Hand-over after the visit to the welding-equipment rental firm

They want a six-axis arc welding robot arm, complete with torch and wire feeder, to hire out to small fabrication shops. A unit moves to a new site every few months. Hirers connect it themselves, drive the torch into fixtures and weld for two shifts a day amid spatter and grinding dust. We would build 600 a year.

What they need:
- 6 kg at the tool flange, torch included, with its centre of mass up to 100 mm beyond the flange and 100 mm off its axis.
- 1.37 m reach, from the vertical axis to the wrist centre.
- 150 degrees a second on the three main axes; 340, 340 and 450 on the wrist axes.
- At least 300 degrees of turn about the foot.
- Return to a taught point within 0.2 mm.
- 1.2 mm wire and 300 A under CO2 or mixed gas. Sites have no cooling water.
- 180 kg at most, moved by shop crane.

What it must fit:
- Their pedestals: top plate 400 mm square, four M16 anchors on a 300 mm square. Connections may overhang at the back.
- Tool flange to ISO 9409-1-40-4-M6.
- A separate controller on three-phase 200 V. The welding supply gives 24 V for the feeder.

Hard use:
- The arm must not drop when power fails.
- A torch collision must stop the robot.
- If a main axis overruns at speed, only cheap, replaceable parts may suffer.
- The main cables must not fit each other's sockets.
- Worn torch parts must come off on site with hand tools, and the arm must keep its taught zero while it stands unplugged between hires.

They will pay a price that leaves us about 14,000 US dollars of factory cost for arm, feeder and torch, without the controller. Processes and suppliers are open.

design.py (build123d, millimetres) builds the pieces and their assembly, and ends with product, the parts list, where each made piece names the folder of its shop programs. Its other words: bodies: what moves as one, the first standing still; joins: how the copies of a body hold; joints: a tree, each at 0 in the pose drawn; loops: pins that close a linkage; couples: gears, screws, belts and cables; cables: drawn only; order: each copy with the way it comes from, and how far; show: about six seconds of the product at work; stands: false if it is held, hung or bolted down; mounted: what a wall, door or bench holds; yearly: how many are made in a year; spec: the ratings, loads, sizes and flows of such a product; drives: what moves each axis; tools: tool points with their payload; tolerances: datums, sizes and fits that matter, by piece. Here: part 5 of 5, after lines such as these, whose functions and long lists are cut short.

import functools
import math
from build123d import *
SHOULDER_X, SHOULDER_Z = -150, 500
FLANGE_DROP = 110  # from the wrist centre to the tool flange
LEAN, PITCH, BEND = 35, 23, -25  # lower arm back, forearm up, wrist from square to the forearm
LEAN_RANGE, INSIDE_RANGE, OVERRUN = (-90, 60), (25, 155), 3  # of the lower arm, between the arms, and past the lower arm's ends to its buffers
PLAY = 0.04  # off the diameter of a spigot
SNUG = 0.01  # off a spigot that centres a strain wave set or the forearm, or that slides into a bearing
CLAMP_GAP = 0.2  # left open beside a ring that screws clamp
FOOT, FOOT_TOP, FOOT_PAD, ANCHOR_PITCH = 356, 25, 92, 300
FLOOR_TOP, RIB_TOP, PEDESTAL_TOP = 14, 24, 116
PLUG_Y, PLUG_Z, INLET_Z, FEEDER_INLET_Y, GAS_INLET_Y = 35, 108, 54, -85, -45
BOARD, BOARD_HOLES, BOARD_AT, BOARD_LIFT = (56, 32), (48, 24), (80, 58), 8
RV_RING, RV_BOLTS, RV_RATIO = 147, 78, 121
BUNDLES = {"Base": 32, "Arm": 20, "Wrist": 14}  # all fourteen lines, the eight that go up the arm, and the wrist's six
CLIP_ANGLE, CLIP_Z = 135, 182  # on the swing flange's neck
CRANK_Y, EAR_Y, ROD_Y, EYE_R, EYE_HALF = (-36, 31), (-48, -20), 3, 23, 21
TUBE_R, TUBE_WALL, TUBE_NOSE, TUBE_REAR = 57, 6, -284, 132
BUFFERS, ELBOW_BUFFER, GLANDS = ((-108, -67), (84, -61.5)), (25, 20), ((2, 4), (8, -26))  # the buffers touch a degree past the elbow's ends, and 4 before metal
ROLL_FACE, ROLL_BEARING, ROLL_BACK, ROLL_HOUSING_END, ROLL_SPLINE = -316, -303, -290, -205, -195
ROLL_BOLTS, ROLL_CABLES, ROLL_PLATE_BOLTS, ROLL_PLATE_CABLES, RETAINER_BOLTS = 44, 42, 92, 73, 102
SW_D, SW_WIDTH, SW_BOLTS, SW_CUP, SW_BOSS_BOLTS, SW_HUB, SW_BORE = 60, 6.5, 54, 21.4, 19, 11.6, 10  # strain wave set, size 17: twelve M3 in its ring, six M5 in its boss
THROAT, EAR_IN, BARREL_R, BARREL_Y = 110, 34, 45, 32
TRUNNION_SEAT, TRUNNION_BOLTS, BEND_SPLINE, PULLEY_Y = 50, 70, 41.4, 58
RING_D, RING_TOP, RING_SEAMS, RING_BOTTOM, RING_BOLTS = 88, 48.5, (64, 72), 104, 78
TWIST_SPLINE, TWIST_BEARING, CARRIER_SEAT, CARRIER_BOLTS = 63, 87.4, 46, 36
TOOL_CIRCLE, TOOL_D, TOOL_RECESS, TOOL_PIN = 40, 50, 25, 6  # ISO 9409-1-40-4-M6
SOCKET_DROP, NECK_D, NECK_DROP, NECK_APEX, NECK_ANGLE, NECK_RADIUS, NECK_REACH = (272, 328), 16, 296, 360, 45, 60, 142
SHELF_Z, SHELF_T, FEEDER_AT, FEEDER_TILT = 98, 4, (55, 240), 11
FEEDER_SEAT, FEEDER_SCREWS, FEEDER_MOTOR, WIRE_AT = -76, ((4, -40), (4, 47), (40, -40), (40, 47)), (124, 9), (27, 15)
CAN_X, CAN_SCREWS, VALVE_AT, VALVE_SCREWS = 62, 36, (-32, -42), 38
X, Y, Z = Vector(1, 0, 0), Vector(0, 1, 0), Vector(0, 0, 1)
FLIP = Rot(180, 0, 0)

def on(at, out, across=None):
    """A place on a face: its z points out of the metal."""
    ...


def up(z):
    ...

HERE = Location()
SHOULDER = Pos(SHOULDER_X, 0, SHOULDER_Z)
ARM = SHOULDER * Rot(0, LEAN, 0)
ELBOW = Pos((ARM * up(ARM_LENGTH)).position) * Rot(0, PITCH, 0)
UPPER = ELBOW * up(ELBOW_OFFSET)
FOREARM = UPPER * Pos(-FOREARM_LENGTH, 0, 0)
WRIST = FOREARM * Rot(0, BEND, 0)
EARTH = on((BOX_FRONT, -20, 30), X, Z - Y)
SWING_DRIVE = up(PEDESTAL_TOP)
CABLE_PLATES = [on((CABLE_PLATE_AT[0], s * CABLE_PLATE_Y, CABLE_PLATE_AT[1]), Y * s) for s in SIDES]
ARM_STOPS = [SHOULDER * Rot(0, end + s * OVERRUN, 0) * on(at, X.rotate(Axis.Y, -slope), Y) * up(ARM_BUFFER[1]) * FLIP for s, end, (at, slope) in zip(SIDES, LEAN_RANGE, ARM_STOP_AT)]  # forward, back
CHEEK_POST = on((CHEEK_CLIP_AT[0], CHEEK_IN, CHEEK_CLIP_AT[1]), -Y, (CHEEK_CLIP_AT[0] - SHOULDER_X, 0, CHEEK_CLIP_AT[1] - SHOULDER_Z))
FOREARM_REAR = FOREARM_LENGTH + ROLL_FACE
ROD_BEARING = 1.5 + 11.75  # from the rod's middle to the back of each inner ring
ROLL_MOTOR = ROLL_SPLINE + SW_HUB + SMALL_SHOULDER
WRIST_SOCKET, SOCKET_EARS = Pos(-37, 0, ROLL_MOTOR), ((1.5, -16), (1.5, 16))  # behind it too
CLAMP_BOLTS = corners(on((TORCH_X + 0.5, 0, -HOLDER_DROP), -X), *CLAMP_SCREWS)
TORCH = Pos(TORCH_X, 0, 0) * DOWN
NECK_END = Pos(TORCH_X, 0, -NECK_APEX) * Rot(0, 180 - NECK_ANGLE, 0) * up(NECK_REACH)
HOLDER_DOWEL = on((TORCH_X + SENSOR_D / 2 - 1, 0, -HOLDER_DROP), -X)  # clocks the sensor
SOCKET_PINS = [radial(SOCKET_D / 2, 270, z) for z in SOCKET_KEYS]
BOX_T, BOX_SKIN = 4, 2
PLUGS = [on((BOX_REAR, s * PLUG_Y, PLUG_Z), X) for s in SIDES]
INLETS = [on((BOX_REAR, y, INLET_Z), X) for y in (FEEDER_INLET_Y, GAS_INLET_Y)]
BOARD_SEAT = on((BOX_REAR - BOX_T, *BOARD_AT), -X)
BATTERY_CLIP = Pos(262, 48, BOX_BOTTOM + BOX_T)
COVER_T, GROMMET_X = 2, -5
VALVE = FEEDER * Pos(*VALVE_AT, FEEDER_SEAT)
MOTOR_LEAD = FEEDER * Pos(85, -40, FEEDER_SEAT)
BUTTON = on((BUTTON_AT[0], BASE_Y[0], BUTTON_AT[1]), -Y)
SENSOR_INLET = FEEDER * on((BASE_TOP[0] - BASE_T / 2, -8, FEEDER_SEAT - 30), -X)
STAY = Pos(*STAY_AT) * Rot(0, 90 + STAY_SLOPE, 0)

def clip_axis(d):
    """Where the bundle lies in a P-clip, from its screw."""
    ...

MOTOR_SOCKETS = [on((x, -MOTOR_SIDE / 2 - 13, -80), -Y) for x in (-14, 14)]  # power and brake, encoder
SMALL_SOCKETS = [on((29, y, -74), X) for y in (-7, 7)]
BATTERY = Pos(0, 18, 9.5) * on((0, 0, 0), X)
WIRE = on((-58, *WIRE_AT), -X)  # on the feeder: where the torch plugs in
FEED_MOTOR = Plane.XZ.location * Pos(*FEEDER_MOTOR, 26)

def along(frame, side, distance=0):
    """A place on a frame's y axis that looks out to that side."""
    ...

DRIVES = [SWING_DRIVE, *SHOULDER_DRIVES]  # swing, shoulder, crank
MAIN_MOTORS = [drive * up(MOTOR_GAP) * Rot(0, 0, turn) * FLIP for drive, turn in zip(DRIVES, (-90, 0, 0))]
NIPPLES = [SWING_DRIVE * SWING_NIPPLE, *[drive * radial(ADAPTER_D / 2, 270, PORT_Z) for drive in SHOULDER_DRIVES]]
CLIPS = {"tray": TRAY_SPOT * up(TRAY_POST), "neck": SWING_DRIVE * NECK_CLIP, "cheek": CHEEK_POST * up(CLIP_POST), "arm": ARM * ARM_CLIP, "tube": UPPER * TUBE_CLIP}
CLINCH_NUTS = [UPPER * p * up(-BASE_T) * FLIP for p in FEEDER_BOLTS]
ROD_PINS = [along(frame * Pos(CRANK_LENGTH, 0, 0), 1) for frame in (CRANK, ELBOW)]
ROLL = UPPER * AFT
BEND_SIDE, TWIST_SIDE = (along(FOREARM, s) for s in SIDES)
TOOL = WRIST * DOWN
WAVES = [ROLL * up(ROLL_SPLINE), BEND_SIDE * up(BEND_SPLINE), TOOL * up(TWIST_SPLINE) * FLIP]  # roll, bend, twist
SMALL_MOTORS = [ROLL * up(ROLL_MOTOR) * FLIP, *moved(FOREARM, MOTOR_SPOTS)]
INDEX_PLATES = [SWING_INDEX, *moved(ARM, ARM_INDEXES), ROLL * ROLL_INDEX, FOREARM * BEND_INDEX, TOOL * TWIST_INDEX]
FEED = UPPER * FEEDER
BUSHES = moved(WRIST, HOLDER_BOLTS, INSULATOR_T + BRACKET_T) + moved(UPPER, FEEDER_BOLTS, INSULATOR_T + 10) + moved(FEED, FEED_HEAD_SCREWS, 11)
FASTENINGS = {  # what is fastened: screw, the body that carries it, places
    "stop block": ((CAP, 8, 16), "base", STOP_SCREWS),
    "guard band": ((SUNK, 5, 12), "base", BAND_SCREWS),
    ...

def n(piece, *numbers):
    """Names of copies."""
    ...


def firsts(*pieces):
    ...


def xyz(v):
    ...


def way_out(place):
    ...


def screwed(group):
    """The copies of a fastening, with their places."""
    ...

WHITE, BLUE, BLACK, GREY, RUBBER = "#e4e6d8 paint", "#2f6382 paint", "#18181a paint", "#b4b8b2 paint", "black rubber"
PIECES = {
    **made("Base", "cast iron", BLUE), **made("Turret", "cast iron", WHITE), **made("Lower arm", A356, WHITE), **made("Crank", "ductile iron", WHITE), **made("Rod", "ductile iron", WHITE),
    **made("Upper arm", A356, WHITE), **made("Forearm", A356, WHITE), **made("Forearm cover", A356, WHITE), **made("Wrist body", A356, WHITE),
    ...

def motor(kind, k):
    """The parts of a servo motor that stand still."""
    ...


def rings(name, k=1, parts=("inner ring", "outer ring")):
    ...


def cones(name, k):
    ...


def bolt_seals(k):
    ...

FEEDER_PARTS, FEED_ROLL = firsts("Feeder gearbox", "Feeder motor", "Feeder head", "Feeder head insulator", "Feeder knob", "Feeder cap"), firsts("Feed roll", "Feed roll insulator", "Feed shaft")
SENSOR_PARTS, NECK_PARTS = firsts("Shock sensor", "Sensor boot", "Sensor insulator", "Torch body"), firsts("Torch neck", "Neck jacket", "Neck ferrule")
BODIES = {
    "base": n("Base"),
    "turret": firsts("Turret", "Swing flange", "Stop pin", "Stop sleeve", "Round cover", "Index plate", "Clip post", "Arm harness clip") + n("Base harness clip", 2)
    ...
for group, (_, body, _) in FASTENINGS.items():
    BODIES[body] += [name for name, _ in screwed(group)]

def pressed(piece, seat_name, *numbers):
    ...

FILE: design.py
JOINS = [
    *pressed("Stop sleeve", "Stop pin-1"), *pressed("Elbow seal", "Lower arm-1", 1, 2), *pressed("Elbow bearing cup", "Lower arm-1", 1, 2), *pressed("Elbow cap", "Lower arm-1", 1, 2),
    *pressed("Rod bearing cup", "Rod-1", 1, 2, 3, 4), *pressed("Rod seal", "Rod-1", 1, 2), *pressed("Rod cap", "Rod-1", 1, 2), *pressed("Rod pin", "Crank-1", 1), *pressed("Rod pin", "Upper arm-1", 2),
    *pressed("Roll seal", "Roll retainer-1"), *pressed("Flange seal", "Output ring-1"), *pressed("Dowel pin", "Tool flange-1"), *pressed("Dowel pin", "Torch holder-1", 2), *pressed("Key pin", "Torch socket-1", 1, 2), *pressed("Hub bearing inner ring", "Crank hub-1"),
    *[[f"{name} outer ring-1", "Wrist body-1", "press"] for name in ("Bend bearing", "Side bearing")], *pressed("Pilot bearing outer ring", "Bend hub-1"),
    *pressed("Roll gear seal", "Roll plate-1"), *pressed("Coil bush", "Roll plate-1", 1, 2), *pressed("Coil bush", "Roll shaft-1", 3, 4),
    *pressed("Shaft bearing outer ring", "Bend bearing cover-1", 1), *pressed("Shaft bearing outer ring", "Twist trunnion-1", 2, 3), *pressed("Shaft bearing outer ring", "Twist carrier-1", 4, 5),
    *pressed("Clinch nut", "Feeder base-1", 1, 2, 3, 4), *pressed("Torch cable boot", "Torch cable nut-1"), *pressed("Feeder cap", "Feeder gearbox-1"),
    *pressed("Torch plug", "Power pin-1"),  # the grip is sold on its cable, as two shells screwed together round the pin
    ["Torch cap-1", "Shock sensor-1", "clamp"], ["Battery clip-1", "Battery-1", "clamp"],
]


def hinge(name, parent, body, place, span=None, **more):
    return {"name": name, "type": "hinge", "on": parent, "moves": body, "at": xyz(place.position), "axis": way_out(place), **({"range": span} if span else {}), **more}


INSIDE = 90 + PITCH - LEAN  # between lower and upper arm, as drawn
JOINTS = [
    hinge("swing", "base", "turret", SWING_DRIVE, [-170, 170]),
    hinge("shoulder", "turret", "lower arm", along(SHOULDER, 1), [end - LEAN for end in LEAN_RANGE]),
    hinge("elbow", "lower arm", "upper arm", along(ELBOW, 1), [end - INSIDE for end in INSIDE_RANGE]),
    hinge("crank", "turret", "crank", along(SHOULDER, 1)),
    hinge("rod", "crank", "rod", ROD_PINS[0]),
    hinge("roll", "upper arm", "forearm", ROLL * up(ROLL_BEARING), [-180, 180]),
    hinge("bend", "forearm", "wrist", TWIST_SIDE, [-45 - BEND, 225 - BEND], after={"twist": 90}),
    hinge("twist", "wrist", "flange", TOOL * up(TWIST_BEARING), [-200, 200], after={"bend": 90 - BEND}),
    hinge("swing rotor", "turret", "swing rotor", SWING_DRIVE),
    hinge("shoulder rotor", "turret", "shoulder rotor", along(SHOULDER, 1)),
    hinge("crank rotor", "turret", "crank rotor", along(SHOULDER, 1)),
    hinge("roll rotor", "upper arm", "roll rotor", WAVES[0]),
    hinge("bend input", "forearm", "bend input", TWIST_SIDE),
    hinge("bend rotor", "forearm", "bend rotor", SMALL_MOTORS[1] * FLIP),
    hinge("twist input", "wrist", "twist input", TOOL),
    hinge("twist cross", "wrist", "twist cross", TWIST_SIDE),  # its bearings sit in the forearm's trunnion, on the bend axis
    hinge("twist rotor", "forearm", "twist rotor", SMALL_MOTORS[2]),
    hinge("wire feed", "upper arm", "feed roll", along(FEED, 1)),
]
COUPLES = [
    *[{"follows": f"{axis} rotor", "drive": axis, "ratio": sign * RV_RATIO, "between": [f"Input gear-{k}", f"Reducer carrier-{k}"], "unit": True} for k, axis, sign in ((1, "swing", -1), (2, "shoulder", 1), (3, "crank", 1))],
    *[{"follows": shaft, "drive": axis, "ratio": -ratio, "between": [f"Wave generator-{k}", f"Flexspline-{k}"], "unit": True} for k, shaft, axis, ratio in ((1, "roll rotor", "roll", 80), (2, "bend input", "bend", 80), (3, "twist input", "twist", 50))],
    {"follows": "bend rotor", "drive": "bend input", "between": ["Pulley-1", "Pulley-2"], "belt": "Bend belt-1"},
    {"follows": "twist cross", "drive": "twist input", "ratio": -1, "between": ["Mitre gear-1", "Mitre gear-2"]},
    {"follows": "twist rotor", "drive": "twist cross", "between": ["Pulley-3", "Pulley-4"], "belt": "Twist belt-1"},
]


def drive(joint, kind, k, rated, peak, speed, **more):
    return {"joint": joint, "by": [f"{kind} motor stator-{k}", f"{kind} motor rotor-{k}"], "rated": rated, "peak": peak, "speed": speed, "brake": True, **more}


# ---------------------------------------------------------------- Order of assembly
def put(copies, place=None, travel=60, **more):
    """One step; the copies come in along the z of place."""
    return [{"put": [copies] if isinstance(copies, str) else copies, **({"from": way_out(place), "travel": travel} if place else {}), **more}]


def fasten(*groups, deeper=0):
    """One step for each direction in which the screws of these fastenings go in; deeper is how far down a well they sit."""
    steps = {}
    for group in groups:
        for name, place in screwed(group):
            steps.setdefault(tuple(way_out(place)), {"put": [], "from": way_out(place), "travel": FASTENINGS[group][0][2] + 5 + deeper})["put"].append(name)
    return list(steps.values())


def lead_in(copies, frame, *moves):
    """One step that comes in round a corner; the moves are in frame, from its place outward."""
    return put(copies, path=[xyz((frame * Pos(*move)).position - frame.position) for move in moves])


def aside(name, steps, place, travel):
    """A group that is built on the bench and then fitted."""
    return [{"group": name, "steps": steps}, *put(f"@{name}", place, travel)]


def reducer(k):
    return n("Reducer case", k) + n("Reducer carrier", k)


def fit_main_motor(k, axis):
    place = MAIN_MOTORS[k - 1]
    steps = put(motor("Main", k) + n("Main motor rotor", k)) + put(n("Motor O-ring", k), place, 40) + put(n("Input gear", k), place, 40) + fasten(f"{axis} gear")
    return aside(f"{axis} motor", steps, place * FLIP, 130) + fasten(f"{axis} motor")


def fit_shoulder_drive(k, axis):
    place = DRIVES[k - 1]
    return (put(n("Port O-ring", k), place, 80) + put(reducer(k), place, 80) + put(bolt_seals(k), place, 20) + fasten(f"{axis} carrier") + put(n("Reducer O-ring", k), place, 20) + put(n("Motor adapter", k - 1), place, 30) + fasten(f"{axis} case")
            + put(n("Grease nipple", k), NIPPLES[k - 1], 12) + fit_main_motor(k, axis))


def fit_rod_pin(k):
    """On the bench, with the ear on the bed of the press."""
    return put(n("Rod pin", k), ROD_PINS[k - 1] * FLIP, 80) + fasten(f"rod pin {k}")


def fit_flexspline(k, axis):
    return put(n("Flexspline", k), WAVES[k - 1], 50) + put(n("Flexspline washer", k), WAVES[k - 1], 50) + fasten(f"{axis} flexspline")


def fit_belt_drive(k, axis, body):
    place = SMALL_MOTORS[k - 1]
    steps = put(motor("Wrist", k) + n("Wrist motor rotor", k)) + put(n("Motor plate", k - 1), place, 20) + fasten(f"{axis} motor")
    belted = put(n("Pulley", 2 * k - 3, 2 * k - 2)) + put(f"{axis.capitalize()} belt-1", in_place="wound")  # the belt is endless: both pulleys are laid in it and go on with it, and the motor plate's slots tension it
    return (aside(f"{axis} motor", steps, place, 100) + fasten(f"{axis} plate") + aside(f"{axis} belt", belted, place, 15) + fasten(f"{axis} rotor pulley", f"{body} pulley")
            + put(n("Forearm cover", k - 1), place, 30) + fasten(f"{axis} cover"))


def fit_index(k, axis):
    return put(n("Index plate", k), INDEX_PLATES[k - 1], 10) + fasten(f"{axis} index")


REAR, NEAR, FAR = on((0, 0, 0), X), along(HERE, -1), along(HERE, 1)
CONNECTOR_STEPS = (put("Connector plate-1") + put(firsts("Power receptacle", "Receptacle"), REAR, 25) + fasten("receptacles") + put(firsts("Lead connector", "Gas union"), REAR, 30)
                   + put(n("Board standoff", 1, 2, 3, 4), BOARD_SEAT, 10) + put("Battery board-1", BOARD_SEAT, 10) + fasten("board"))
SWING_STEPS = (put(reducer(1)) + put("Reducer O-ring-1", HERE, 20) + put("Swing flange-1", HERE, 30) + fasten("swing case", "swing plug") + put("Grease nipple-1", NIPPLES[0], 35)
               + put("Base harness clip-2", CLIPS["neck"], 10) + fasten("neck clip"))
TURRET_STEPS = (put("Turret-1") + aside("swing reducer", SWING_STEPS, FLIP, 100) + fasten("swing flange")
                + put("Stop pin-1", FLIP, 85) + fasten("stop pin") + put("Stop sleeve-1", FLIP, 45) + put("Round cover-1", HERE, 10) + fasten("stop cover") + put(n("Eye bolt", 1, 2), HERE, 25)
                + [s for k, stop in enumerate(ARM_STOPS, 1) for s in put(n("Arm buffer", k), stop, 15)] + fit_index(1, "swing"))
ROD_STEPS = put("Rod-1") + put(n("Rod bearing cup", 2, 4), FAR, 30) + put(n("Rod bearing cup", 1, 3), NEAR, 30) + put(n("Rod bearing cone", 1, 3), NEAR, 30) + put(n("Rod seal", 1, 2), NEAR, 15)
CRANK_STEPS = put("Crank-1") + fit_rod_pin(1) + fasten("crank exhaust") + put("Port O-ring-4", FAR, 10)
ARM_STEPS = (put("Lower arm-1") + fasten("shoulder exhaust") + put("Arm harness clip-2", CLIPS["arm"], 130) + fasten("arm clip") + [s for k, side in ((1, NEAR), (2, FAR)) for s in put(n("Elbow seal", k), side, 30)] + fit_index(2, "shoulder") + fit_index(3, "elbow")
             + aside("crank", CRANK_STEPS, ARM * REAR, 200))
OUTPUT_STEPS = (put("Output ring-1") + put(rings("Flange bearing"), TOOL * FLIP, 35) + put("Flange seal-1", TOOL, 10) + aside("tool flange", put("Tool flange-1") + put("Dowel pin-1", TOOL, 12), TOOL, 25)
                + put("Flange bearing shim-1", TOOL * FLIP, 25) + put("Bearing clamp-1", TOOL * FLIP, 25) + fit_flexspline(3, "twist")
                + put("Spline ring-1", TOOL * FLIP, 40) + put("Circular spline-3", TOOL * FLIP, 15) + fasten("twist spline", "ring plug") + fit_index(6, "twist"))
CARRIER_STEPS = (put("Twist carrier-1") + put(rings("Shaft bearing", 4), TOOL * FLIP, 12) + put("Twist input shaft-1", TOOL, 50) + put(rings("Shaft bearing", 5), TOOL, 20) + put("Mitre shim-2", TOOL * FLIP, 20) + put("Mitre gear-2", TOOL * FLIP, 20) + fasten("twist input gear"))
WRIST_STEPS = (put("Wrist body-1") + aside("bend hub", put("Bend hub-1") + put(rings("Pilot bearing"), BEND_SIDE, 15), BEND_SIDE, 25) + fasten("bend hub", "barrel plugs") + put(rings("Bend bearing"), BEND_SIDE, 15) + put(rings("Side bearing"), TWIST_SIDE, 15)
               + aside("twist input", CARRIER_STEPS, TOOL, 70) + fasten("twist carrier") + put("Wave generator-3", TOOL, 20) + fasten("twist input wave") + aside("twist output", OUTPUT_STEPS, TOOL, 30) + fasten("output ring"))
CROSS_STEPS = (put("Twist trunnion-1") + put(rings("Shaft bearing", 2), BEND_SIDE, 12) + put("Twist cross shaft-1", TWIST_SIDE, 60) + put(rings("Shaft bearing", 3), TWIST_SIDE, 20)
               + put("Mitre shim-1", BEND_SIDE, 20) + put("Mitre gear-1", BEND_SIDE, 20) + fasten("twist cross gear") + put("Side bearing shim-1", BEND_SIDE, 30))
ROLL_FRONT = ROLL * FLIP
PLATE_STEPS = put("Roll plate-1") + put("Roll gear seal-1", ROLL, 40) + put(n("Coil bush", 1, 2), ROLL_FRONT, 25)
CARTRIDGE_STEPS = (put("Roll housing-1") + put(rings("Roll bearing"), ROLL_FRONT, 20) + put("Roll retainer-1", ROLL_FRONT, 15) + fasten("retainer") + put("Roll seal-1", ROLL_FRONT, 12) + put("Roll spindle-1", ROLL_FRONT, 35)
                   + aside("roll shaft", put("Roll shaft-1") + put(n("Coil bush", 3, 4), ROLL, 12), ROLL, 100) + put("Forearm-1", ROLL_FRONT, 20) + fasten("roll spindle")
                   + aside("roll plate", PLATE_STEPS, ROLL, 30) + fit_flexspline(1, "roll") + put("Circular spline-1", ROLL, 15) + fasten("roll spline") + put("Roll motor ring-1", ROLL, 20) + fasten("roll plate", "roll plug")
                   + aside("roll motor", put(motor("Wrist", 1) + n("Wrist motor rotor")) + put("Wave generator-1", ROLL_FRONT, 15) + fasten("roll rotor wave"), ROLL, 30) + fasten("roll motor")
                   + put("Wrist socket-1", ROLL, 20) + fasten("wrist socket") + fit_index(4, "roll") + fit_index(5, "bend")
                   + aside("wrist", WRIST_STEPS, TOOL, 120) + aside("twist cross", CROSS_STEPS, TWIST_SIDE, 60) + fit_flexspline(2, "bend") + put("Bend trunnion-1", BEND_SIDE, 40) + fasten("twist trunnion", "bend trunnion")
                   + put("Circular spline-2", BEND_SIDE, 20) + put("Bend shaft-1", BEND_SIDE, 50) + put("Wave generator-2", BEND_SIDE, 30)
                   + aside("bend cover", put("Bend bearing cover-1") + put(rings("Shaft bearing", 1), TWIST_SIDE, 15), BEND_SIDE, 25) + fasten("bend spline")
                   + fit_belt_drive(2, "bend", "bend input") + fit_belt_drive(3, "twist", "twist cross"))
SOCKET_STEPS = put("Torch socket-1") + put(n("Key pin", 1, 2), WRIST * TORCH * SOCKET_PINS[0], 10)
NECK_STEPS = (put(NECK_PARTS) + put("Neck O-ring-1", WRIST, 20) + put("Tip body-1", WRIST * NECK_END, 16) + put("Contact tip-1", WRIST * NECK_END, 12) + put("Nozzle insulator-1", WRIST * NECK_END, 75) + put("Gas nozzle-1", WRIST * NECK_END, 65))
TORCH_STEPS = put(SENSOR_PARTS) + aside("torch socket", SOCKET_STEPS, TOOL, 30) + fasten("torch socket") + aside("torch neck", NECK_STEPS, TOOL, 55) + fasten("torch neck")
HOLDER_STEPS = put("Torch holder-1") + put("Dowel pin-2", WRIST * HOLDER_DOWEL, 12) + put("Torch insulator-1", BUSHES[0], 10) + put("Torch bracket-1", BUSHES[0], 10) + put(n("Insulating bush", 1, 2), BUSHES[0], 15) + put(n("Washer", 1, 2), BUSHES[0], 10) + fasten("torch holder")
FEEDER_STEPS = (put("Feeder base-1") + put(n("Clinch nut", 1, 2, 3, 4), CLINCH_NUTS[0], 8) + put("Lead grommet-1", FEED, 10) + put("Gas valve-1", FEED, 20) + fasten("valve") + put("Inching button-1", UPPER * BUTTON, 30) + put("Lead connector-2", UPPER * SENSOR_INLET, 20))
HEAD_STEPS = put(FEEDER_PARTS + FEED_ROLL) + put(n("Insulating bush", 7, 8), FAR, 30) + put(n("Washer", 7, 8), FAR, 30) + fasten("feeder motor", "feeder head")
# The main harness is clipped into the turret on the bench, and its tail is led out to the box as the turret comes down; each further clip is closed as its link goes on.
# The cartridge has its own leads, threaded before their contacts go into the wrist socket. Faces that close a wrist gear's grease room get liquid sealant.
ORDER = (

    put("Base-1") + fasten("swing exhaust") + put("Stop block-1", HERE, 80) + fasten("stop block") + put("Guard band-1", HERE, 45) + fasten("guard band") + put("Port O-ring-1", HERE, 20)
    + put("Service cover-1", NEAR, 15) + fasten("service cover") + aside("tray", put("Box tray-1") + put("Tray post-1", HERE, 10) + fasten("tray post"), REAR, 30) + fasten("tray")
    + put("Earth lug-1", REAR, 10) + put("Spring washer-1", REAR, 10) + fasten("earth")
    + aside("turret", TURRET_STEPS, HERE, 130) + put(bolt_seals(1), HERE, 120) + fasten("swing carrier", deeper=100) + fit_main_motor(1, "swing") + put("Base harness clip-1", HERE, 10) + fasten("tray clip")
    + put("Clip post-1", CHEEK_POST, 15) + put("Arm harness clip-1", CHEEK_POST, 10) + fasten("cheek clip")
    + aside("battery", put("Battery clip-1") + put("Battery-1", REAR, 40), HERE, 50) + fasten("battery clip") + aside("connector plate", CONNECTOR_STEPS, REAR, 50) + fasten("connector plate")
    + put("Box cover-1", REAR, 210) + fasten("box cover") + put(firsts("Power plug", "Cable plug"), REAR, 20)
    + aside("lower arm", ARM_STEPS, HERE, 250) + aside("crank hub", put("Crank hub-1") + put(rings("Hub bearing"), NEAR, 30), FAR, 110) + fit_shoulder_drive(2, "shoulder") + fit_shoulder_drive(3, "crank")
    + [s for k, side in ((1, NEAR), (2, FAR)) for s in aside(f"cable plate {k}", put(n("Cable plate", k)) + put(n("Grommet", k), side, 10), side, 12)] + fasten("cable plates")
    + aside("upper arm", put("Upper arm-1") + fit_rod_pin(2) + put(n("Elbow buffer", 1, 2), UPPER * FLIP, 12) + put(n("Cable gland", 1, 2), ROLL, 12) + lead_in("Wrist harness clip-1", UPPER, (0, 0, -25), (-270, 0, 0)) + fasten("tube clip", deeper=170), UPPER, 120)
    + [s for k, side in ((1, NEAR), (2, FAR)) for s in put(n("Elbow spacer", k), side, 30) + put(n("Elbow shim", k), side, 25) + put(cones("Elbow bearing", k), side, 25)]
    + put("Elbow shaft-1", NEAR, 120) + put("Elbow nut-1", FAR, 15) + put("Elbow cap-1", NEAR, 15) + put("Elbow cap-2", FAR, 15)
    + [{"group": "rod", "steps": ROD_STEPS}] + lead_in("@rod", HERE, (0, 43, 0), (200, 0, 0))  # onto both pins at once
    + put(n("Rod spacer", 1, 2), FAR, 30) + put(n("Rod bearing cone", 2, 4), FAR, 30) + put(n("Rod washer", 1, 2), FAR, 20) + put(n("Rod nut", 1, 2), FAR, 20) + put(n("Rod cap", 1, 2), FAR, 15)
    + aside("forearm", CARTRIDGE_STEPS, ROLL_FRONT, 210) + fasten("cartridge") + put("Wrist plug-1", NEAR, 35) + put("Round cover-2", NEAR, 10) + fasten("side cover")
    + put("Torch mount-1", TOOL, 15) + aside("torch holder", HOLDER_STEPS, TOOL, 15) + fasten("torch bracket")
    + aside("torch", TORCH_STEPS, WRIST * CLAMP_BOLTS[0], 40) + put("Torch cap-1", WRIST * CLAMP_BOLTS[0], 40) + fasten("torch cap") + put("Torch cable nut-1", WRIST, 20) + put("Torch cable boot-1", WRIST, 30)
    + put(n("Shelf post", 1, 2, 3, 4), UPPER, 15) + aside("shelf", put("Feeder shelf-1") + put("Feeder junction-1", UPPER * FLIP, 10) + fasten("feeder can"), UPPER, 50)
    + aside("feeder base", FEEDER_STEPS, UPPER, 30) + fasten("shelf") + put("Feeder insulator-1", FEED, 20) + aside("feeder", HEAD_STEPS, FEED, 60)
    + lead_in(n("Insulating bush", 3, 5), FEED, (0, 0, 12), (0, -25, 0), (0, 0, 168)) + put(n("Insulating bush", 4, 6), FEED, 180) + put(n("Washer", 3, 4, 5, 6), FEED, 180) + fasten("feeder")
    + put("Power pin-1", FEED * WIRE, 20) + put("Torch plug-1", FEED * WIRE, 35) + aside("stay", put("Wire stay-1") + put("Stay nut-1", UPPER * STAY * FLIP, 25), UPPER * STAY, 20)
)


# ---------------------------------------------------------------- Cables
def way(body, frame, *points):
    """Corners of a cable's way that one body carries."""
    return [(body, (frame * Pos(*p)).position) for p in points]


def polar(radius, angle, z):
    return radius * math.cos(math.radians(angle)), radius * math.sin(math.radians(angle)), z


def beside(middle, side, lane):
    """The way of one cable in a bundle: lane is its offset toward side and square to that, kept through every bend."""
    runs = [(b - a).normalized() for (_, a), (_, b) in zip(middle, middle[1:])]
    first = (side - runs[0] * side.dot(runs[0])).normalized()
    offset, result = first * lane[0] + runs[0].cross(first) * lane[1], []
    for (body, point), u, v in zip(middle, runs[:1] + runs, runs + runs[-1:]):
        mitre = offset - u * offset.dot(v) / (1 + u.dot(v))
        offset = mitre - v * mitre.dot(v)
        result.append((body, point + mitre))
    return result


def cable(d, corners_, finish=RUBBER, radius=None):
    """Straight runs between corners, joined by the widest bends that fit, up to radius."""
    points = [p for _, p in corners_]
    runs = [b - a for a, b in zip(points, points[1:])]
    turns = [0, *[math.tan(math.radians(u.get_angle(v)) / 2) for u, v in zip(runs, runs[1:])], 0]
    through = [[corners_[0][0], xyz(points[0]), xyz(runs[0].normalized())]]
    for k in range(1, len(runs)):
        reach = turns[k] * min(radius or 12 * d, *[0.99 * runs[j].length / (turns[j] + turns[j + 1] + 1e-9) for j in (k - 1, k)])
        for run, sign in ((runs[k - 1].normalized(), -1), (runs[k].normalized(), 1)):
            if (points[k] + run * sign * reach - Vector(*through[-1][1])).length > d:
                through.append([corners_[k][0], xyz(points[k] + run * sign * reach), xyz(run)])
    if (points[-1] - Vector(*through[-1][1])).length < d:
        through.pop()
    return {"d": d, "finish": finish, "through": [*through, [corners_[-1][0], xyz(points[-1]), xyz(runs[-1].normalized())]]}


def through_clip(body, name, bundle, *stations):
    return way(body, CLIPS[name] * clip_axis(BUNDLES[bundle]), *[(0, 0, s) for s in stations])


def round_shoulder(radius, angle, y=21):
    x, z, _ = polar(radius, angle, 0)
    return SHOULDER_X + x, y, SHOULDER_Z + z


def from_plug(plug, lane):
    return way("base", PLUGS[plug] * Pos(*lane), (0, 0, -16), (0, 0, -42))


def to_main_motor(k, socket):
    """From inside a cheek, through the grommet, to a shoulder motor."""
    plate, side = CABLE_PLATES[k - 1] * Pos(GROMMET_X, 0, 0), 2 * k - 3
    across = (-3.4, 4.4)[socket] * side
    return way("turret", plate * Pos(0, across, 0), (0, 0, -28), (0, 0, -2), (0, 0, 6), (0, 0, 58)) + way("turret", MAIN_MOTORS[k] * MOTOR_SOCKETS[socket], (0, 0, 36), (0, 0, 0))


LOOP_R, LOOP_Z, LOOP_END = 108, (RIB_TOP + BUNDLES["Base"] / 2 + 0.5, CLIP_Z - BUNDLES["Base"] / 2 - 8.5), 235  # the U moves half as far as the turret
LOOP_BEND = (LOOP_Z[1] - LOOP_Z[0]) / 2
LOOP_U = [polar(LOOP_R * 1.01, LOOP_END + math.degrees(x / LOOP_R), sum(LOOP_Z) / 2 + z) for z, x, _ in (polar(-LOOP_BEND * 1.015, -a, 0) for a in range(10, 180, 20))]
SWING_WAY = (through_clip("base", "tray", "Base", 26, -34) + way("base", HERE, (122, 38, 74), *[polar(LOOP_R * 1.01, a, LOOP_Z[0]) for a in (60, *range(90, 226, 15))], *LOOP_U[:5])
             + way("turret", HERE, *LOOP_U[5:], *[polar(LOOP_R * 1.01, a, LOOP_Z[1]) for a in range(225, 164, -15)]) + through_clip("turret", "neck", "Base", 20, -29) + way("turret", HERE, polar(122, 102, 162)))
SHOULDER_U = [(round_shoulder(106, 325)[0] + x, 21, round_shoulder(106, 325)[2] + z) for x, z, _ in (polar(45.5, a, 0) for a in (-12.5, 32.5, 77.5, 122.5))]
ARM_WAY = (way("turret", HERE, (-45, 104, 318), (-92, 98, 356), (-92, 25, 358)) + through_clip("turret", "cheek", "Arm", -10, 14) + way("turret", HERE, *SHOULDER_U[:2])
           + way("lower arm", HERE, *SHOULDER_U[2:], *[round_shoulder(67.5, a) for a in (305, 269, 233, 197, 161, 128)]) + through_clip("lower arm", "arm", "Arm", -28, 22)
           + way("lower arm", ARM, (-28, 16, 225), (-6, -34, 262), (26, 0, 300), (0, 34, 348), (-30, 2, 392), (-18, 0, 440))  # a slack turn for the elbow
           + way("upper arm", UPPER, (-37, 0, -98), (-28, 0, -48)))
# Places in each bundle, across and toward the outside of its rolling bend, where the thick lines lie
BASE_LANES = {"power": ((-8.2, 7.5), (0, 11.6), (8.2, 7.5)), "encoder": ((-12.4, 1), (-6, 0.4), (12.4, 1)), "feeder": ((6.2, 0.2), (0, 3.4)), "wrist": ((-9.5, -5.5), (-4.8, -5.2), (0, -4.2), (4.8, -5.8), (9.5, -5.5), (0, -9))}
ARM_LANES = {"feeder": ((-3.9, 4.6), (3.8, 4.3)), "wrist": ((-7, -0.8), (-2.4, -1.2), (2.3, -1.9), (7, -1.6), (-3, -6), (2, -6.6))}


def into_cheek(lane):
    """Round the swing loop, and up past the swing flange, where the lines lie in two rows."""
    row, place = divmod(sorted(sum(BASE_LANES.values(), ()), key=lambda p: -p[1]).index(lane), 7)
    return beside(SWING_WAY, Y, lane) + way("turret", HERE, *[polar(137 - 10 * row, 78 + 4 * place, z) for z in (205, 262)])


def up_the_arm(kind, k):
    return into_cheek(BASE_LANES[kind][k]) + beside(ARM_WAY, -Z, ARM_LANES[kind][k])


def main_cable(k, socket):
    """Power or encoder of the swing, shoulder or crank motor; the first two leave the far cheek by its rear window."""
    lane = BASE_LANES[("power", "encoder")[socket]][k]
    run, window = from_plug(socket, lane) + into_cheek(lane), Pos(Vector(61, 0, 290) + Vector(-4.5, 0, 7) * (2 * k + socket))
    out = way("turret", window, (-26, 102, 0))
    if not k:
        return cable(8 - 2 * socket, run + out + way("turret", window, (10, 66, 0)) + way("turret", HERE, (135 + 9 * socket, 66, 286)) + way("turret", MAIN_MOTORS[0] * MOTOR_SOCKETS[socket], (0, 0, 62 + 9 * socket), (0, 0, 0)))
    across = out + way("turret", window, (50, 26, 0), (50, -26, 0), (-22, -100, 0)) + way("turret", HERE, (-45, -94, 345 + 9 * socket)) if k == 1 else way("turret", HERE, (-25 - 9 * socket, 92, 335))
    return cable(8 - 2 * socket, run + across + to_main_motor(k, socket))


def wrist_cable(k):
    """A lead of the roll, bend or twist motor, from the box to the wrist plug."""
    u, v, _ = polar(4.6, 60 * k, 0)
    run = way("upper arm", UPPER, (-28, 0, -48), (-4, -6, -12), (-4, -15.5, 31)) + through_clip("upper arm", "tube", "Wrist", -7, 7, 30)
    return cable(4.5, from_plug(k % 2, BASE_LANES["wrist"][k]) + up_the_arm("wrist", k) + beside(run, Y, (u, v))[1:] + way("upper arm", ROLL * WRIST_SOCKET * Pos(0, 4.5 * k - 11.25, 0), (-3, 0, 98), (-9, 0, 60), (-9, 0, 21)))


def cartridge_cable(k):
    """The same lead from the wrist socket to its motor."""
    axis, socket = divmod(k, 2)
    side, pair, end = (2 * socket - 1, 1, -1)[axis], 2.3 * (2 * socket - 1), SMALL_MOTORS[axis] * SMALL_SOCKETS[socket]
    lap, start = ROLL * Rot(0, 0, 90 - 90 * side), lambda x, z: way("upper arm", ROLL * WRIST_SOCKET, (x, 13 * side, z), (x, 36 * side, z))
    if not axis:
        return cable(4.5, start(0, 19) + way("upper arm", ROLL, (8, 42 * side, ROLL_MOTOR + 34), (46, 14 * side, ROLL_MOTOR + 44)) + way("upper arm", end, (0, 0, 17), (0, 0, 0)))
    coil = [polar((33 if j == 1 else 27.5) + pair, 90 + 45 * j, -231 - 1.9 * j) for j in range(1, 14)]  # it opens and closes by half a turn between shaft and housing
    hole = (-pair, ROLL_PLATE_CABLES / 2)
    run = start(pair * side, 14.5) + way("upper arm", lap, (*hole, ROLL_MOTOR + 20), (*hole, -226), *coil[:6]) + way("forearm", lap, *coil[6:], (21, pair, -268), (21, pair, -349))
    if axis == 1:
        run += way("forearm", FOREARM, (FOREARM_REAR - 35, 21 + pair, 36.3), (245, 21 + pair, 36.3))
    return cable(4.5, run + way("forearm", end, *[(0, 0, 28)] * (axis == 1), (0, 0, 0)))


def to_gland(k, start):
    return way("base", INLETS[k], (0, 0, start), (0, 0, -48)) + up_the_arm("feeder", k) + way("upper arm", UPPER, (-26, GLANDS[k][0], GLANDS[k][1] * 0.2))


TORCH_WAY = (way("flange", WRIST * TORCH, (0, 0, 110), (0, 0, -90)) + way("upper arm", HERE, (-496, 10, 1431), (-340, 18, 1422), (-160, 22, 1411), (5, 27, 1408)))
LEADS = [UPPER * Pos(CAN_X + x, y, SHELF_Z) for x, y in ((3, -4), (-4, -4), (-4, 4), (3, 4))]

# The controller, in a cabinet of its own, holds the breaker, each rail's fuse, the drivers and the stop circuit,
# whose two channels open the 200 V contactor and drop the brakes.
# Rail 200 V three-phase, from six servo drivers, by the near plug, shell 32 (13 A a contact):
#   swing, shoulder, crank motors: 5 A rated, 15 A peak for under a second, on two contacts a phase (18); 8 mm cables, 4 x 1 + 2 x 0.3 mm2
#   roll, bend, twist motors: 0.9 A rated, 2.7 A peak (9); 4.5 mm cables, 6 x 0.3 mm2, parted at the wrist connector
# Earth: one core of each motor cable bonds that motor and its link (6); four contacts and a 6 mm2 lead bond the base and box at a screw of their own (4)
# Rail 24 V, 3 A, from the brake relays, in the same cables: three brakes of 0.5 A and three of 0.3 A (12). The near plug has 49 of its 52 contacts in use.
# Rail 5 V, 1.2 A, from the drivers' encoder inputs, by the far plug, shell 28: six absolute encoders (24) and their shields (6); 6 and 4.5 mm shielded pairs
# Rail 3.6 V, 0.2 mA, from the battery through its board to the encoders' leads behind the far plug: keeps their turn counts
# Stop circuit, 24 V, 10 mA a channel: from the far plug (4, so 34 of its 37) to the small connector's back, by four cores of the 7 mm lead to the junction, and on to the shock sensor's two break contacts
# Rail 24 V, 10 A, from the welding supply, by the small connector and the 7 mm lead (2 x 1 + 6 x 0.14 mm2) to the junction under the feeder:
#   feeder motor 3.5 A rated and 7 A peak, gas valve 0.2 A, inching button
# All lines are flexing cables for robots, good for rolling bends of six diameters. Between clips they are laced into a braided sleeve, which is left out
# Welding current, 350 A at most, comes to the feed head's stud by a cable that belongs to the welding supply and is left out with it, as is the wire's conduit.
# Current, wire and shielding gas reach the torch by the 22 mm coaxial cable; gas comes through the arm by an 8 mm hose and the valve.
CABLES = [
    *[cable(22, way("base", plug, (0, 0, 74), (0, 0, 150)) + way("base", HERE, (520, y, 11), (640, y, 11))) for plug, y in zip(PLUGS, (-PLUG_Y, PLUG_Y))],
    *[cable(8, way("base", inlet, (0, 0, end), (0, 0, 90)) + way("base", HERE, (470, y, 4), (640, y, 4))) for inlet, end, y in zip(INLETS, (40, 38), (FEEDER_INLET_Y, GAS_INLET_Y - 15))],
    *[main_cable(k, socket) for k in range(3) for socket in (0, 1)],
    *[lead(k) for lead in (wrist_cable, cartridge_cable) for k in range(6)],
    cable(7, to_gland(0, -12) + way("upper arm", UPPER, (60, *GLANDS[0]), (235, *GLANDS[0]), (235, 0, SHELF_Z - 17), (CAN_X + 48, 0, SHELF_Z - 17))),
    cable(8, to_gland(1, -20) + way("upper arm", UPPER, (60, *GLANDS[1]), (250, *GLANDS[1]), (250, -70, 110)) + way("upper arm", UPPER * VALVE, (120, -48, 12), (0, -48, 12), (0, -20, 12))),
    cable(3, way("base", INLETS[0], (0, 5.5, -12), (0, 5.5, -34)) + way("base", PLUGS[1], (-30, -34, -38), (0, -14, -38), (0, -14, -16))),  # the shock sensor's cores
    cable(6, way("upper arm", UPPER * VALVE, (-15, 0, 12), (-62, 0, 12)) + way("upper arm", FEED, (-88, WIRE_AT[0], -25), (-88, WIRE_AT[0], WIRE_AT[1] - 9))),
    cable(22, TORCH_WAY + way("upper arm", FEED * WIRE, (0, 0, 255), (0, 0, 70)), radius=200),
    cable(4, way("flange", WRIST * TORCH, (0, -30, 182.5), (0, -46, 182.5), (0, -46, 120)) + beside(TORCH_WAY, Y, (22, 0))[1:] + way("upper arm", FEED, (-215, 56, 10), (-150, 20, -70)) + way("upper arm", UPPER * SENSOR_INLET, (0, 0, 75), (0, 0, 40)), radius=200),
    cable(5, way("upper arm", LEADS[0], (0, 0, 0), (0, 0, 20)) + way("upper arm", UPPER * MOTOR_LEAD, (0, 0, -20), (0, 0, 12)) + way("upper arm", FEED * FEED_MOTOR, (-38, -49, 32), (-30, -8, 32))),
    cable(3, way("upper arm", LEADS[1], (0, 0, 0), (0, 0, 26)) + way("upper arm", UPPER * VALVE, (0, 0, -20), (0, 0, 0))),
    cable(3, way("upper arm", LEADS[2], (0, 0, 0), (0, 0, 20)) + way("upper arm", UPPER * BUTTON, (0, 0, -40), (0, 0, -22))),
    cable(3, way("upper arm", LEADS[3], (0, 0, 0), (0, 0, 32)) + way("upper arm", UPPER * SENSOR_INLET, (0, 0, -45), (0, 0, -12))),
    cable(4, way("base", EARTH * up(BOX_T + 2.75), (18, 0, 0), (60, 0, 0)) + way("base", PLUGS[0], (-13, 0, -60), (-13, 0, -16)), "#9ab82a plastic"),
    cable(4, way("flange", WRIST * TORCH, (0, 0, 110), (0, 0, NECK_APEX)) + way("flange", WRIST * NECK_END, (0, 0, -7)), "steel", NECK_RADIUS),  # the torch cable's wire liner
    cable(3, way("base", BATTERY_CLIP * BATTERY, (0, 0, 25), (0, 0, 38)) + way("base", BOARD_SEAT * up(BOARD_LIFT + 1.6), (-12, -6, 20), (-12, -6, 0))),
    cable(3, way("base", BOARD_SEAT * up(BOARD_LIFT + 1.6), (12, 0, 0), (12, 0, 30)) + way("base", PLUGS[1], (12, 0, -42), (12, 0, -16))),
]


def fits(face, *rounds):
    """A piece seats on the face through that point and is centred by its first fit; each fit is a point on its skin and a size."""
    return {"general": "ISO 2768-mK", "datums": [xyz(Vector(face)), xyz(Vector(rounds[0][0]))], "features": [{"at": xyz(Vector(at)), "size": size, **({"position": 0.03} if k else {})} for k, (at, size) in enumerate(rounds)]}


def spigot(d, z):
    return ((d - SNUG) / 2, 0, z), "h6"


def recess(d, z):
    return (d / 2, 0, z), "H7"


TOLERANCES = {
    "Upper arm": fits((TUBE_NOSE, 0, 53), ((TUBE_NOSE + 8, 0, 50), "H7")),
    "Rod pin": fits((9, 0, ROD_Y - ROD_BEARING), spigot(15, ROD_Y)),
    "Roll housing": fits((53, 0, TUBE_NOSE), spigot(100, TUBE_NOSE + 8), recess(90, ROLL_BACK - 6), recess(86, ROLL_HOUSING_END - 2)),
    "Roll plate": fits((46, 0, ROLL_HOUSING_END), spigot(86, ROLL_HOUSING_END - 1.5), recess(SW_D, ROLL_SPLINE + 1)),
    "Roll spindle": fits((32, 0, ROLL_BEARING), ((30, 0, ROLL_BEARING + 6), "h6"), recess(20, ROLL_BACK - 3)),
    "Roll shaft": fits((32, 0, ROLL_BACK), spigot(20, ROLL_BACK - 2.5)),
    "Bend trunnion": fits((36, 0, TRUNNION_SEAT), spigot(63, EAR_IN + 4), spigot(55, BARREL_Y - 4), recess(SW_D, BEND_SPLINE + 2)),
    "Twist trunnion": fits((36, 0, TRUNNION_SEAT), spigot(63, EAR_IN + 4), spigot(30, BARREL_Y - 3)),
    "Twist carrier": fits((20, 0, CARRIER_SEAT), spigot(28, CARRIER_SEAT - 3)),
    "Spline ring": fits((38, 0, RING_SEAMS[0]), spigot(68, RING_SEAMS[0] - 3), spigot(65, RING_SEAMS[1] + 5), recess(SW_D, TWIST_SPLINE - 3)),
    "Output ring": fits((38, 0, RING_SEAMS[1] + CLAMP_GAP), recess(65, TWIST_BEARING + 5)),
    **{name: {"general": "ISO 2768-mK", "datums": [[15, 0, FLANGE_DROP], [TOOL_RECESS / 2 - play, 0, FLANGE_DROP - 3]], "features": [{"at": [TOOL_CIRCLE / 2, 0, FLANGE_DROP + depth], "size": "H7", "position": 0.02}]}
       for name, play, depth in (("Tool flange", 0, -3), ("Torch mount", PLAY, 3))},
}

product = {
    "name": "Six-axis arc welding robot",
    "yearly": 600,
    "pieces": PIECES,
    "bodies": BODIES,
    "joins": JOINS,
    "joints": JOINTS,
    "loops": [{"between": ["rod", "upper arm"], "at": xyz(ROD_PINS[1].position), "axis": xyz(Y)}],
    "couples": COUPLES,
    "drives": [  # motor torque x ratio x 0.8 in the cycloidal reducers, x 0.7 to 0.75 in the wrist; peaks about three times that, or what the reducer allows
        drive("swing", "Main", 1, 309, 900, 150), drive("shoulder", "Main", 2, 309, 900, 150),
        drive("elbow", "Main", 3, 309, 900, 150, **{"with": "shoulder"}),  # this motor turns the crank, and the rod turns the upper arm by as much
        drive("roll", "Wrist", 1, 19, 43, 340), drive("bend", "Wrist", 2, 18, 43, 340), drive("twist", "Wrist", 3, 11, 32, 450, **{"with": "bend"}),
        {"joint": "wire feed", "by": ["Feeder motor-1", "Feed shaft-1"], "rated": 2.5, "peak": 5, "speed": 1150},
    ],
    "tools": [{"on": "Tool flange-1", "at": xyz((TOOL * up(FLANGE_DROP)).position), "payload_kg": 6}],
    "cables": CABLES,
    "order": ORDER,
    "show": [
        {"move": {"swing": -35, "shoulder": -55, "elbow": 12, "roll": 15, "bend": 45, "twist": -25}, "seconds": 1.5},
        {"move": {"swing": 20, "shoulder": -52, "elbow": 8, "roll": -15, "bend": 40, "twist": 30, "wire feed": 1440}, "seconds": 2.5, "steady": True},
        {"move": {"swing": 140, "shoulder": -25, "elbow": 20, "roll": 45, "bend": 70, "twist": 0}, "seconds": 1.5},
        {"move": {"swing": 0, "shoulder": 0, "elbow": 0, "roll": 0, "bend": 0}, "seconds": 1.5},
    ],
    "stands": False,
    "mounted": n("Base"),
    "tolerances": TOLERANCES,
    "spec": {"grams": 165000,
             "flows": [{"of": "shielding gas", "bar": 0.5, "in": xyz((WRIST * TORCH * up(113)).position), "out": xyz((WRIST * NECK_END * Pos(5.5, 0, 28)).position), "bore": 2}],
             "volts": 200, "mates": [["Tool flange-1", f"PCD {TOOL_CIRCLE}"], ["Base-1", f"holes {ANCHOR_PITCH}"]]},
}
